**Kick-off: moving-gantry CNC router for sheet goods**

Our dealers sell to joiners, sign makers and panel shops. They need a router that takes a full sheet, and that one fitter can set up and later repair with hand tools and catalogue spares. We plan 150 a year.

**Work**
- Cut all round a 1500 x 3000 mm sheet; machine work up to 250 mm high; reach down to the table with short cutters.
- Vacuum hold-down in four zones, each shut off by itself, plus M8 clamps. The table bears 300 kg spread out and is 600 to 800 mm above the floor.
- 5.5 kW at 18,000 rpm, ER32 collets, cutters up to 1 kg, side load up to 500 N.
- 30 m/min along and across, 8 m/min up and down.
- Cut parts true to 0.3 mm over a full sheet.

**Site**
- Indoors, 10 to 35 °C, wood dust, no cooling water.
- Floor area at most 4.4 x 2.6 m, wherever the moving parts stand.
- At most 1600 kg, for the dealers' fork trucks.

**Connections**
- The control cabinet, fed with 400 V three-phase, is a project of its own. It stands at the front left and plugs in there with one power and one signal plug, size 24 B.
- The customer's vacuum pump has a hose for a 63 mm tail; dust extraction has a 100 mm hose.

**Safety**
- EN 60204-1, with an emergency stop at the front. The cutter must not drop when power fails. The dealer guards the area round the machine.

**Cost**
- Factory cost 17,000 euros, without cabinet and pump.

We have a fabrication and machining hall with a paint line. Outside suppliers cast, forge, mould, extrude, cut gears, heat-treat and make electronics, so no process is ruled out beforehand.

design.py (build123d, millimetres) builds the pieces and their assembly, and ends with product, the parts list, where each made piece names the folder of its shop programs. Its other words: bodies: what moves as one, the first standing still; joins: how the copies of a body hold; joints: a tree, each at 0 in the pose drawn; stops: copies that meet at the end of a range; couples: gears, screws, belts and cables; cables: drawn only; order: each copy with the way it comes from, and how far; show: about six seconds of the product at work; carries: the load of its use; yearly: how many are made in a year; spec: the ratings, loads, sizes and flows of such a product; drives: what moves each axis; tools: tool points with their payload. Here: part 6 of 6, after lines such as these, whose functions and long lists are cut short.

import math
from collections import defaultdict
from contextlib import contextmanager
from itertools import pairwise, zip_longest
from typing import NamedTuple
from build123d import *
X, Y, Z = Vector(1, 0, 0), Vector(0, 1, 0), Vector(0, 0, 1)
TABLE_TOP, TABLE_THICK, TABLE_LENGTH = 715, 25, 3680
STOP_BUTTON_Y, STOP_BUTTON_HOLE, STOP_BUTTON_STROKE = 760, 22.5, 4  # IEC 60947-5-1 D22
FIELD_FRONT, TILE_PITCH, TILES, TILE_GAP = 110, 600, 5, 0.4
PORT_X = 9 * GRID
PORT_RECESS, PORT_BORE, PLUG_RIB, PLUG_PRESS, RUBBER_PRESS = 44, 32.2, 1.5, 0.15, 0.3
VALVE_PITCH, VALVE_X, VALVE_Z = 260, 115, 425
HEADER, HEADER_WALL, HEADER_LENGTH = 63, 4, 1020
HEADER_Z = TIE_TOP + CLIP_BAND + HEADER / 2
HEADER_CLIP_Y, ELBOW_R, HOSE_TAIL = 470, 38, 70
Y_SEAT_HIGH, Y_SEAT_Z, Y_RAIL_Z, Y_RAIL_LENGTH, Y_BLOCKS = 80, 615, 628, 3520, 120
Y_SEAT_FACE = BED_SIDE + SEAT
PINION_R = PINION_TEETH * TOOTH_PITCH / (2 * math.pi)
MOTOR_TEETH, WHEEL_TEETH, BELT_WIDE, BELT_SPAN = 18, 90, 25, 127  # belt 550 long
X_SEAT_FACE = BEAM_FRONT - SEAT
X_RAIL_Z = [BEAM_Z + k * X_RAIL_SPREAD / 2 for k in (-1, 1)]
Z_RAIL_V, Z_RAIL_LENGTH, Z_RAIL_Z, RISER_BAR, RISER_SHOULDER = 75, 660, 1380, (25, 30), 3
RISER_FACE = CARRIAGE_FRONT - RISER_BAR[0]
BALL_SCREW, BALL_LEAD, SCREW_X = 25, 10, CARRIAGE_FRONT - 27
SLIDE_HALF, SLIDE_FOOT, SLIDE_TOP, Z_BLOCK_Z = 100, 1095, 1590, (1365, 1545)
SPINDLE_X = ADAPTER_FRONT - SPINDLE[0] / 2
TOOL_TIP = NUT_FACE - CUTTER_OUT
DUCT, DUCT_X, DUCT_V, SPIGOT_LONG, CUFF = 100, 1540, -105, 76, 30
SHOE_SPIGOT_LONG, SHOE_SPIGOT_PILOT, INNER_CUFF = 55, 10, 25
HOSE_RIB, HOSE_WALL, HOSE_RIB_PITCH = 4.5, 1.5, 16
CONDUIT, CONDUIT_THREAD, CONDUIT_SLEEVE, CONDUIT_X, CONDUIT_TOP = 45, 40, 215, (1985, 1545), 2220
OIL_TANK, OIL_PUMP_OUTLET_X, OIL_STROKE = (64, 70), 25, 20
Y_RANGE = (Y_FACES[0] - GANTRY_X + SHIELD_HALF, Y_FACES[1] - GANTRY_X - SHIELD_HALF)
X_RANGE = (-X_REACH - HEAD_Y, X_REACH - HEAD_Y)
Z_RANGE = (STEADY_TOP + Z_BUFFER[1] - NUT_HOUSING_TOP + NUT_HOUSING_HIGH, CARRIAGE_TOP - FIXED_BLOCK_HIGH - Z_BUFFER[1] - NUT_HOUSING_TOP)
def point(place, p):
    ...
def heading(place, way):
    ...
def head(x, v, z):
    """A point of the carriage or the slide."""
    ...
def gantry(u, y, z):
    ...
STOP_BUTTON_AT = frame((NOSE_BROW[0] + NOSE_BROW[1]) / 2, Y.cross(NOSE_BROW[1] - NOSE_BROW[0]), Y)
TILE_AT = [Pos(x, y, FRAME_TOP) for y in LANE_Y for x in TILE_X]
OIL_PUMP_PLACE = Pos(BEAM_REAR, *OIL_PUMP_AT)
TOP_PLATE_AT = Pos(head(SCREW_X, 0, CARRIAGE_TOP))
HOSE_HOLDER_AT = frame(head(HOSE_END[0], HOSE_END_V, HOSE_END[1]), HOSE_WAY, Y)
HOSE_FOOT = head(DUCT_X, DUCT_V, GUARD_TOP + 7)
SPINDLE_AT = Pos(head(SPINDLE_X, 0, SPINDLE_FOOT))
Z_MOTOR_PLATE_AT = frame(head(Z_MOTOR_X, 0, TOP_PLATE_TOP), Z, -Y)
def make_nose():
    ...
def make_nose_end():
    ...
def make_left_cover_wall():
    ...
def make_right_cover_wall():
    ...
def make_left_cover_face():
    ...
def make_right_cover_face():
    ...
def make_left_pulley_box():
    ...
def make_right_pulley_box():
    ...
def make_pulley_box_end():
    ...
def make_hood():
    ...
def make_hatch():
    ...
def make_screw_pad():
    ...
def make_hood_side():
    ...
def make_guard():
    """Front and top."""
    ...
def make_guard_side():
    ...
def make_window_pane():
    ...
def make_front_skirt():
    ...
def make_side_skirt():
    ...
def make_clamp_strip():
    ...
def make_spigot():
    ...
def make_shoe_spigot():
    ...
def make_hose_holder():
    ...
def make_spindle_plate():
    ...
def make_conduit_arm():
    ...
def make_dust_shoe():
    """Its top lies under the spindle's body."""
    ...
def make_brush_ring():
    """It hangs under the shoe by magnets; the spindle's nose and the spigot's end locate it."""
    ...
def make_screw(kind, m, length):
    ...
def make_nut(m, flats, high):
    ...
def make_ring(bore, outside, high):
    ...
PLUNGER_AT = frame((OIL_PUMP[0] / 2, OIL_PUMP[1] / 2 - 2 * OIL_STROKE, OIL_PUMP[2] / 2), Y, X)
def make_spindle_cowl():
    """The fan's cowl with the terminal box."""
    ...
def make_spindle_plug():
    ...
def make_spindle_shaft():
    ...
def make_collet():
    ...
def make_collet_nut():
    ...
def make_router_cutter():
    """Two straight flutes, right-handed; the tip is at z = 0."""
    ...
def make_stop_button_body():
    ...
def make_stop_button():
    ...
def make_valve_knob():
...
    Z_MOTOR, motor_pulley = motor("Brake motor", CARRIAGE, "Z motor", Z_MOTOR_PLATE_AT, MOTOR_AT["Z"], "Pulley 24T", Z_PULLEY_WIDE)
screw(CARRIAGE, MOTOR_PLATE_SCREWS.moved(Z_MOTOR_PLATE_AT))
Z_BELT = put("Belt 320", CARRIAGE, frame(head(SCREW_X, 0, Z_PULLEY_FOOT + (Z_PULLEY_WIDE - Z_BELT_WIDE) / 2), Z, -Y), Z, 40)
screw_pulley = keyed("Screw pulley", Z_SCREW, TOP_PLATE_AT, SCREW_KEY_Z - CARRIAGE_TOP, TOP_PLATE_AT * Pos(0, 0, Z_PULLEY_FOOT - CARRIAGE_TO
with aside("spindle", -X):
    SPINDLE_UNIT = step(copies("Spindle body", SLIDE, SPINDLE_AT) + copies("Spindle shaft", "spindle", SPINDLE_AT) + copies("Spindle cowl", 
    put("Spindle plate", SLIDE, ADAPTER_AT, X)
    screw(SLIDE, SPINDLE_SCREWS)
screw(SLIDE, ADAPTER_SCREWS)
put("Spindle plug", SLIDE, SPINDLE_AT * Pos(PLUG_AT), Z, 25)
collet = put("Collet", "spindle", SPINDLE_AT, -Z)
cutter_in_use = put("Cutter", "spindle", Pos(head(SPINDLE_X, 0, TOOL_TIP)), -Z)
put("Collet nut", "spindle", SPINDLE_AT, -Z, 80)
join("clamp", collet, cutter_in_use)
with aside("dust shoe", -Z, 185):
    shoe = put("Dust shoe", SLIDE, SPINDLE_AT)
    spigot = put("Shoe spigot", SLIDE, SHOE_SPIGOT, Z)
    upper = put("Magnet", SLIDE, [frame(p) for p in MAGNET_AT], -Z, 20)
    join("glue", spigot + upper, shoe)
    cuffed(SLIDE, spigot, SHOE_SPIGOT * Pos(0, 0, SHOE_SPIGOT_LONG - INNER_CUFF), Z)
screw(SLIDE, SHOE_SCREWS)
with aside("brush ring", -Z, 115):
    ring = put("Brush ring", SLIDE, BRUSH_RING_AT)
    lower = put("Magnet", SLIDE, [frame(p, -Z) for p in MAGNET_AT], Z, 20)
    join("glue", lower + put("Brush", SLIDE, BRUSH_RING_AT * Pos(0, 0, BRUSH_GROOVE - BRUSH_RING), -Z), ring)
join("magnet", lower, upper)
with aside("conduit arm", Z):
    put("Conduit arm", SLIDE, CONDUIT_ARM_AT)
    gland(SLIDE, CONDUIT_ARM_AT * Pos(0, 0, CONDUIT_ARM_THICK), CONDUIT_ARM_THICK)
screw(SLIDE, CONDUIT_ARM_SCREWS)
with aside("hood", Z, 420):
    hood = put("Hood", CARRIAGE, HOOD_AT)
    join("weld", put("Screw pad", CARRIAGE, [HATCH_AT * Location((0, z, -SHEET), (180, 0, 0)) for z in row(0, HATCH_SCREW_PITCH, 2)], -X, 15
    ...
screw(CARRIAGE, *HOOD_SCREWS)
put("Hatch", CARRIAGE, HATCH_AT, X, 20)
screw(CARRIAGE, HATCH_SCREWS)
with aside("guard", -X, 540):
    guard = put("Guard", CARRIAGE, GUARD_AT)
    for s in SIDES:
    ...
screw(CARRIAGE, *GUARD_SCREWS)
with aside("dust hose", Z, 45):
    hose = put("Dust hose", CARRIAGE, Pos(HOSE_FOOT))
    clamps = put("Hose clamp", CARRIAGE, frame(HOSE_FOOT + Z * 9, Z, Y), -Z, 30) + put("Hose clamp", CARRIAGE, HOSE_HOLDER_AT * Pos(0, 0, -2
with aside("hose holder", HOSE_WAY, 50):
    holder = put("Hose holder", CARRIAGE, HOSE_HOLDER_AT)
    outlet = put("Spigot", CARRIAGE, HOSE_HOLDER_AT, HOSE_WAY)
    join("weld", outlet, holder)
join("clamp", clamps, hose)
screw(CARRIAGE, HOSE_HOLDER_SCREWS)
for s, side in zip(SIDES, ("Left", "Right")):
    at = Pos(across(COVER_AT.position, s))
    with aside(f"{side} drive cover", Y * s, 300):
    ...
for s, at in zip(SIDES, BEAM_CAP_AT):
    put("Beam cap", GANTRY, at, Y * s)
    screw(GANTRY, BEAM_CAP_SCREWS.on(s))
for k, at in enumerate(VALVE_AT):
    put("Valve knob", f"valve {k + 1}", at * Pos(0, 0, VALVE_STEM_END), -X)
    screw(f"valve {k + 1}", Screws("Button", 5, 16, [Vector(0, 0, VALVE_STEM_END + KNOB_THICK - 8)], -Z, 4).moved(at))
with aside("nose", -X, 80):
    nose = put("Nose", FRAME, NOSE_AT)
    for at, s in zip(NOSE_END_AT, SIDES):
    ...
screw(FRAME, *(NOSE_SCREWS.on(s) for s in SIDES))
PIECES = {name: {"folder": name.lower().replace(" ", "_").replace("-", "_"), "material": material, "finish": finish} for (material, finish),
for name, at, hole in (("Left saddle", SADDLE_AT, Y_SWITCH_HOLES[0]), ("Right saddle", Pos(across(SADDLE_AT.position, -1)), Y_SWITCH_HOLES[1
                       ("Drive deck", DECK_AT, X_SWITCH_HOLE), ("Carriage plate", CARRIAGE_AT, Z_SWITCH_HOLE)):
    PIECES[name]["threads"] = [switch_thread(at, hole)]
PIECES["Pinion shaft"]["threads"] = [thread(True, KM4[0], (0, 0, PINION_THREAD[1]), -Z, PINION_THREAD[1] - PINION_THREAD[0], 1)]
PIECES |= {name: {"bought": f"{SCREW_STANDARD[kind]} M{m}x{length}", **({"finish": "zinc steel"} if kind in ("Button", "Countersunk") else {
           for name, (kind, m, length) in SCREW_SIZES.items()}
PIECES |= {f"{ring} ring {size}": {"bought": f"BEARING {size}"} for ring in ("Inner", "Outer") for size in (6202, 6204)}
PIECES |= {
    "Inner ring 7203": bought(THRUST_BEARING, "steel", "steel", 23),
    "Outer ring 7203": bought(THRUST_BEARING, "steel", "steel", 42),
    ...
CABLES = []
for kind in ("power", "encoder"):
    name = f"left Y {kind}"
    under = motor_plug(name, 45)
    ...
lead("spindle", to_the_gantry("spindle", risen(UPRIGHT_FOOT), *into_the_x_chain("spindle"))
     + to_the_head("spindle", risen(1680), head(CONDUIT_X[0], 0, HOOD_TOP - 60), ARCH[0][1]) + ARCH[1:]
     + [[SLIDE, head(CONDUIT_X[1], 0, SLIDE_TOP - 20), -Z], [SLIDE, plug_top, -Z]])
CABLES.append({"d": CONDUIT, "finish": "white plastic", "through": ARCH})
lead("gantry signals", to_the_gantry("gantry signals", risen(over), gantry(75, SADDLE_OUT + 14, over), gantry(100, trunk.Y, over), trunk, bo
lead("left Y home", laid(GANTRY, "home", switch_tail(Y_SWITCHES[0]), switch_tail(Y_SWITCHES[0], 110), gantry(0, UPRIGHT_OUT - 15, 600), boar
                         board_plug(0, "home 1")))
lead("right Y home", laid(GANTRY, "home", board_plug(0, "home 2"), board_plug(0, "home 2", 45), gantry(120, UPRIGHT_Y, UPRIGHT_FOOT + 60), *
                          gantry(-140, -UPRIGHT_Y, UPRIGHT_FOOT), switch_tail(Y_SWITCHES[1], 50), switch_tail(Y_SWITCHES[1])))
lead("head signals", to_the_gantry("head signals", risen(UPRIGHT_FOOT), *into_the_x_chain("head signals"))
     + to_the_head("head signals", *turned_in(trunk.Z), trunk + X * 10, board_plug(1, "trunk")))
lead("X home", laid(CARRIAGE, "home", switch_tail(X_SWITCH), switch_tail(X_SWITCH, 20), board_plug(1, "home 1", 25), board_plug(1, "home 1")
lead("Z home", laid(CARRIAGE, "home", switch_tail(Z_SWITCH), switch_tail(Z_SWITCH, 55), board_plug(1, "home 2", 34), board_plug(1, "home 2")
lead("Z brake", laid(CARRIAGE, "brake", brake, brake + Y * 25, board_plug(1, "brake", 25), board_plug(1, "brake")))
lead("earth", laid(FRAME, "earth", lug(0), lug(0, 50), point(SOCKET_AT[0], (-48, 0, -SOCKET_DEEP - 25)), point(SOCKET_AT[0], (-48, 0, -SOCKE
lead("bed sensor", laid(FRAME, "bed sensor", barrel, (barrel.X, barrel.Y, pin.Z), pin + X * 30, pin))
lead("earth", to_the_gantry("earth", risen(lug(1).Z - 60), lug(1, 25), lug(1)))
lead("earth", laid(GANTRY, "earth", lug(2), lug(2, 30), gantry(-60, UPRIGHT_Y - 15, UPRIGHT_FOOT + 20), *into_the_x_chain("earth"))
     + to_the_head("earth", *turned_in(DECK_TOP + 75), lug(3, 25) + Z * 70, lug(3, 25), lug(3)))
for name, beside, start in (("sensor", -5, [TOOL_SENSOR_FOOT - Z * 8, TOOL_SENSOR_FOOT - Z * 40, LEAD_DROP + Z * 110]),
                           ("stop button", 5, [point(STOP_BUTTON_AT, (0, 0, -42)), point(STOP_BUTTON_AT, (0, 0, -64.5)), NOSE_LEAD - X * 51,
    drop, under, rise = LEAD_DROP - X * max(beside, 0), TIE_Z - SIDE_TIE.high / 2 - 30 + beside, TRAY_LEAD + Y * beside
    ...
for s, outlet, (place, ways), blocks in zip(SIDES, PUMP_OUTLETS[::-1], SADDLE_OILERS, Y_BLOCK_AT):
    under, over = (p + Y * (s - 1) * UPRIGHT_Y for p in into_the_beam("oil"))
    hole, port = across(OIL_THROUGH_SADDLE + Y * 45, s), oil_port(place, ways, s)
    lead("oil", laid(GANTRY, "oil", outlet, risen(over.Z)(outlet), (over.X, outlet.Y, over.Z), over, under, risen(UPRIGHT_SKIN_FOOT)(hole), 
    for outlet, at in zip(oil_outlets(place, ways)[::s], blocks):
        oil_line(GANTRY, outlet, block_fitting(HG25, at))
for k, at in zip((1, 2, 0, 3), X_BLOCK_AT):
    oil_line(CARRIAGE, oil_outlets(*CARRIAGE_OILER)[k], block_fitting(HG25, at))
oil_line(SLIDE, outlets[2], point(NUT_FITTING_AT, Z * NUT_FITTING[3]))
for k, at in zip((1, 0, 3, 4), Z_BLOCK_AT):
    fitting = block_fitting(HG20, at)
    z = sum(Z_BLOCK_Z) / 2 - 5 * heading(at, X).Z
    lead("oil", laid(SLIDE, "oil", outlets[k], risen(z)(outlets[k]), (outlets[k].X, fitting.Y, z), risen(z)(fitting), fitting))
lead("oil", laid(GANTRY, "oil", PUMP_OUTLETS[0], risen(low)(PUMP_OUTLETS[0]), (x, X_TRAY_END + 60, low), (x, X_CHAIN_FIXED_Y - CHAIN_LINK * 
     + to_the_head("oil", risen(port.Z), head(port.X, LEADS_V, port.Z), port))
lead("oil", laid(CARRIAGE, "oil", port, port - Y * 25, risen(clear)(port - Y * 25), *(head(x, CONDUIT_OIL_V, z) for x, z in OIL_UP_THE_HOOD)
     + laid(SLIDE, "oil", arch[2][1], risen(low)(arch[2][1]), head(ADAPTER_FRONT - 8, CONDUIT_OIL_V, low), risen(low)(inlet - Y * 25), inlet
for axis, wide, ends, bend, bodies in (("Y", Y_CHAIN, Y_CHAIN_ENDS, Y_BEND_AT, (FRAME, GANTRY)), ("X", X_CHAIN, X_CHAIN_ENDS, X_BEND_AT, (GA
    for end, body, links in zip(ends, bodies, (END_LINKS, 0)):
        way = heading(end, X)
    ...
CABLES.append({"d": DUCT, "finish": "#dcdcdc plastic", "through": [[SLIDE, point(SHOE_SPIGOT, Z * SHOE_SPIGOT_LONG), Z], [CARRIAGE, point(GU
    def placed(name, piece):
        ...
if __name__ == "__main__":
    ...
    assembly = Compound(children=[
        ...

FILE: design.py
        *placed("Spindle shaft", make_spindle_shaft()),  # Spindle shaft
        *placed("Spindle cowl", make_spindle_cowl()),  # Spindle cowl
        *placed("Spindle plate", make_spindle_plate()),  # Spindle plate
        *placed("Spindle plug", make_spindle_plug()),  # Spindle plug
        *placed("Collet", make_collet()),  # Collet
        *placed("Cutter", make_router_cutter()),  # Cutter
        *placed("Collet nut", make_collet_nut()),  # Collet nut
        *placed("Dust shoe", make_dust_shoe()),  # Dust shoe
        *placed("Shoe spigot", make_shoe_spigot()),  # Shoe spigot
        *placed("Magnet", make_magnet()),  # Magnet
        *placed("Brush ring", make_brush_ring()),  # Brush ring
        *placed("Brush", make_brush()),  # Brush
        *placed("Hose cuff", make_ring(DUCT - 2 * RUBBER_PRESS, DUCT + 2 * HOSE_WALL, INNER_CUFF)),  # Hose cuff
        *placed("Hose clamp", make_hose_clamp()),  # Hose clamp
        *placed("Conduit arm", make_conduit_arm()),  # Conduit arm
        *placed("Conduit gland", make_conduit_gland()),  # Conduit gland
        *placed("Gland nut", make_nut(CONDUIT_THREAD, 50, 6)),  # Gland nut
        *placed("Hood", make_hood()),  # Hood
        *placed("Screw pad", make_screw_pad()),  # Screw pad
        *placed("Hood side", make_hood_side()),  # Hood side
        *placed("Hatch", make_hatch()),  # Hatch
        *placed("Guard", make_guard()),  # Guard
        *placed("Guard side", make_guard_side()),  # Guard side
        *placed("Spigot", make_spigot()),  # Spigot
        *placed("Window pane", make_window_pane()),  # Window pane
        *placed("Front skirt", make_front_skirt()),  # Front skirt
        *placed("Clamp strip", make_clamp_strip()),  # Clamp strip
        *placed("Side skirt", make_side_skirt()),  # Side skirt
        *placed("Dust hose", make_dust_hose()),  # Dust hose
        *placed("Hose holder", make_hose_holder()),  # Hose holder
        *placed("Left cover wall", make_left_cover_wall()),  # Left cover wall
        *placed("Left cover face", make_left_cover_face()),  # Left cover face
        *placed("Left pulley box", make_left_pulley_box()),  # Left pulley box
        *placed("Pulley box end", make_pulley_box_end()),  # Pulley box end
        *placed("Lead grommet", make_lead_grommet()),  # Lead grommet
        *placed("Right cover wall", make_right_cover_wall()),  # Right cover wall
        *placed("Right cover face", make_right_cover_face()),  # Right cover face
        *placed("Right pulley box", make_right_pulley_box()),  # Right pulley box
        *placed("Valve knob", make_valve_knob()),  # Valve knob
        *placed("Nose", make_nose()),  # Nose
        *placed("Nose end", make_nose_end()),  # Nose end
        *placed("Stop button body", make_stop_button_body()),  # Stop button body
        *placed("Stop button", make_stop_button()),  # Stop button
        *placed("Stop button nut", make_nut(22, 27, 5)),  # Stop button nut
        *placed("Button screw M4x8", make_screw("Button", 4, 8)),  # Button screw M4x8
        *placed("Button screw M4x10", make_screw("Button", 4, 10)),  # Button screw M4x10
        *placed("Button screw M4x12", make_screw("Button", 4, 12)),  # Button screw M4x12
        *placed("Button screw M5x8", make_screw("Button", 5, 8)),  # Button screw M5x8
        *placed("Button screw M5x10", make_screw("Button", 5, 10)),  # Button screw M5x10
        *placed("Button screw M5x12", make_screw("Button", 5, 12)),  # Button screw M5x12
        *placed("Button screw M5x16", make_screw("Button", 5, 16)),  # Button screw M5x16
        *placed("Button screw M6x10", make_screw("Button", 6, 10)),  # Button screw M6x10
        *placed("Button screw M6x12", make_screw("Button", 6, 12)),  # Button screw M6x12
        *placed("Button screw M6x16", make_screw("Button", 6, 16)),  # Button screw M6x16
        *placed("Cap screw M4x10", make_screw("Cap", 4, 10)),  # Cap screw M4x10
        *placed("Cap screw M4x20", make_screw("Cap", 4, 20)),  # Cap screw M4x20
        *placed("Cap screw M5x16", make_screw("Cap", 5, 16)),  # Cap screw M5x16
        *placed("Cap screw M5x20", make_screw("Cap", 5, 20)),  # Cap screw M5x20
        *placed("Cap screw M5x45", make_screw("Cap", 5, 45)),  # Cap screw M5x45
        *placed("Cap screw M6x12", make_screw("Cap", 6, 12)),  # Cap screw M6x12
        *placed("Cap screw M6x16", make_screw("Cap", 6, 16)),  # Cap screw M6x16
        *placed("Cap screw M6x20", make_screw("Cap", 6, 20)),  # Cap screw M6x20
        *placed("Cap screw M6x25", make_screw("Cap", 6, 25)),  # Cap screw M6x25
        *placed("Cap screw M6x30", make_screw("Cap", 6, 30)),  # Cap screw M6x30
        *placed("Cap screw M6x45", make_screw("Cap", 6, 45)),  # Cap screw M6x45
        *placed("Cap screw M8x20", make_screw("Cap", 8, 20)),  # Cap screw M8x20
        *placed("Cap screw M8x25", make_screw("Cap", 8, 25)),  # Cap screw M8x25
        *placed("Cap screw M8x30", make_screw("Cap", 8, 30)),  # Cap screw M8x30
        *placed("Cap screw M8x40", make_screw("Cap", 8, 40)),  # Cap screw M8x40
        *placed("Cap screw M8x45", make_screw("Cap", 8, 45)),  # Cap screw M8x45
        *placed("Cap screw M8x55", make_screw("Cap", 8, 55)),  # Cap screw M8x55
        *placed("Cap screw M8x70", make_screw("Cap", 8, 70)),  # Cap screw M8x70
        *placed("Cap screw M10x25", make_screw("Cap", 10, 25)),  # Cap screw M10x25
        *placed("Cap screw M10x35", make_screw("Cap", 10, 35)),  # Cap screw M10x35
        *placed("Countersunk screw M5x10", make_screw("Countersunk", 5, 10)),  # Countersunk screw M5x10
        *placed("Countersunk screw M5x25", make_screw("Countersunk", 5, 25)),  # Countersunk screw M5x25
        *placed("Countersunk screw M6x30", make_screw("Countersunk", 6, 30)),  # Countersunk screw M6x30
        *placed("Pan screw M3x6", make_screw("Pan", 3, 6)),  # Pan screw M3x6
        *placed("Set screw M4x4", make_screw("Set", 4, 4)),  # Set screw M4x4
    ])

JOINTS[:0] = [
    {"name": "Y", "type": "slide", "on": FRAME, "moves": GANTRY, "at": gantry(0, Y_SEAT_FACE, Y_RAIL_Z), "axis": X, "range": Y_RANGE},
    {"name": "X", "type": "slide", "on": GANTRY, "moves": CARRIAGE, "at": head(X_SEAT_FACE, 0, X_RAIL_Z[1]), "axis": Y, "range": X_RANGE},
    {"name": "Z", "type": "slide", "on": CARRIAGE, "moves": SLIDE, "at": head(RISER_FACE, Z_RAIL_V, Z_BLOCK_Z[1]), "axis": Z, "range": Z_RANGE},
    {"name": "spindle", "type": "hinge", "on": SLIDE, "moves": "spindle", "at": SPINDLE_AT.position, "axis": -Z},
    {"name": Z_SCREW, "type": "hinge", "on": CARRIAGE, "moves": Z_SCREW, "at": TOP_PLATE_AT.position, "axis": Z},
    {"name": "Z motor", "type": "hinge", "on": CARRIAGE, "moves": "Z motor", "at": Z_MOTOR_PLATE_AT.position, "axis": Z},
    {"name": "stop button", "type": "slide", "on": FRAME, "moves": "stop button", "at": STOP_BUTTON_AT.position, "axis": heading(STOP_BUTTON_AT, -Z),
     "range": [0, STOP_BUTTON_STROKE], "holds_by": STOP_BUTTON},
    {"name": "oil pump", "type": "slide", "on": GANTRY, "moves": "oil pump", "at": (OIL_PUMP_PLACE * PLUNGER_AT).position, "axis": Y, "range": [0, OIL_STROKE], "holds_by": OIL_PUMP_UNIT},
]
COUPLES += [
    {"follows": Z_SCREW, "drive": "Z", "ratio": -360 / BALL_LEAD, "between": BALL_UNIT, "unit": True},
    {"follows": "Z motor", "drive": Z_SCREW, "between": motor_pulley + screw_pulley, "belt": Z_BELT[0]},
]

# Rated is what a motor gives at the axis' full speed, peak what it holds at rest; belt and rack, or belt and screw, pass 90%
RACK_MOTOR, SCREW_MOTOR, EFFICIENCY = (3.5, 12), (3.8, 8.5), 0.9  # N m
RACK_GEARING, SCREW_GEARING = WHEEL_TEETH / MOTOR_TEETH / (PINION_R / 1000), math.tau / (BALL_LEAD / 1000)  # N for each N m


def rating(torques, gearing):
    return {word: torque * gearing * EFFICIENCY // 100 * 100 for word, torque in zip(("rated", "peak"), torques)}


def vacuum_flow(k):
    port, tail = point(TILE_AT[k * TILES], (PORT_X, 0, 0)), Vector(VALVE_X + ELBOW_R + HOSE_TAIL / 2, -HEADER_LENGTH / 2 - ELBOW_R, HEADER_Z)
    return {"of": "air", "in": port, "out": tail, "open": {f"valve {k + 1}": 0}, "shut": {f"valve {k + 1}": 90}, "bore": 25}

product = {
    "name": "CNC router 1500 x 3000",
    "yearly": 150,
    "pieces": PIECES,
    "bodies": {FRAME: BODIES[FRAME], **BODIES},
    "joins": JOINS,
    "joints": JOINTS,
    "stops": [
        {"joint": "Y", "at": Y_RANGE[0], "between": ["Left cover wall-1", "Y buffer-1"]},  # the saddle's edge backs the wall; the right side is alike
        {"joint": "Y", "at": Y_RANGE[1], "between": ["Left cover wall-1", "Y buffer-2"]},
        {"joint": "X", "at": X_RANGE[1], "between": ["X buffer-1", "X stop-1"]},
        {"joint": "X", "at": X_RANGE[0], "between": ["X buffer-2", "X stop-2"]},
        {"joint": "Z", "at": Z_RANGE[0], "between": ["Nut housing-1", "Z buffer-1"]},
        {"joint": "Z", "at": Z_RANGE[1], "between": ["Nut housing-1", "Z buffer-3"]},
    ],
    "couples": COUPLES,
    "drives": [
        *({"joint": "Y", "by": side, **rating(RACK_MOTOR, RACK_GEARING), "speed": 500} for side in Y_MOTORS),  # one on each side, run in step
        {"joint": "X", "by": X_MOTOR, **rating(RACK_MOTOR, RACK_GEARING), "speed": 500},
        {"joint": "Z", "by": Z_MOTOR, **rating(SCREW_MOTOR, SCREW_GEARING), "speed": 133, "brake": True},
        {"joint": "spindle", "by": SPINDLE_UNIT[:2], "rated": 2.9, "peak": 4.3, "speed": 18000 * 6},
    ],
    "tools": [{"on": "Cutter-1", "at": head(SPINDLE_X, 0, TOOL_TIP), "payload_kg": 1}],
    "cables": CABLES,
    "order": ORDER,
    "carries": [{"on": tiles, "newtons": 3000}],
    "show": [
        {"move": {"Y": -1250, "X": -520, "Z": Z_RANGE[1], "valve 1": 90}, "seconds": 1.2},
        {"move": {"Z": TABLE_TOP + 5 - TOOL_TIP, "spindle": 1080, "valve 1": 0}, "seconds": 0.7},
        {"move": {"X": 600, "spindle": 2520}, "seconds": 1},
        {"move": {"Y": 1100, "spindle": 4680}, "seconds": 1.5},
        {"move": {"X": -520, "spindle": 6120}, "seconds": 1},
        {"move": {"Z": 0, "spindle": 6840}, "seconds": 0.5},
        {"move": {"Y": 0, "X": 0}, "seconds": 0.8},
    ],
    "spec": {
        "grams": 1380000, "volts": 400, "watts": 5500,
        "loads": [{"on": "Cutter-1", "newtons": 500, "way": X, "at": head(SPINDLE_X, 0, TOOL_TIP + 10)}],
        "flows": [vacuum_flow(0), vacuum_flow(1), {"of": "air", "in": HOSE_FOOT + Z * 60, "out": point(HOSE_HOLDER_AT, Z * 30), "bore": 90}],
    },
}
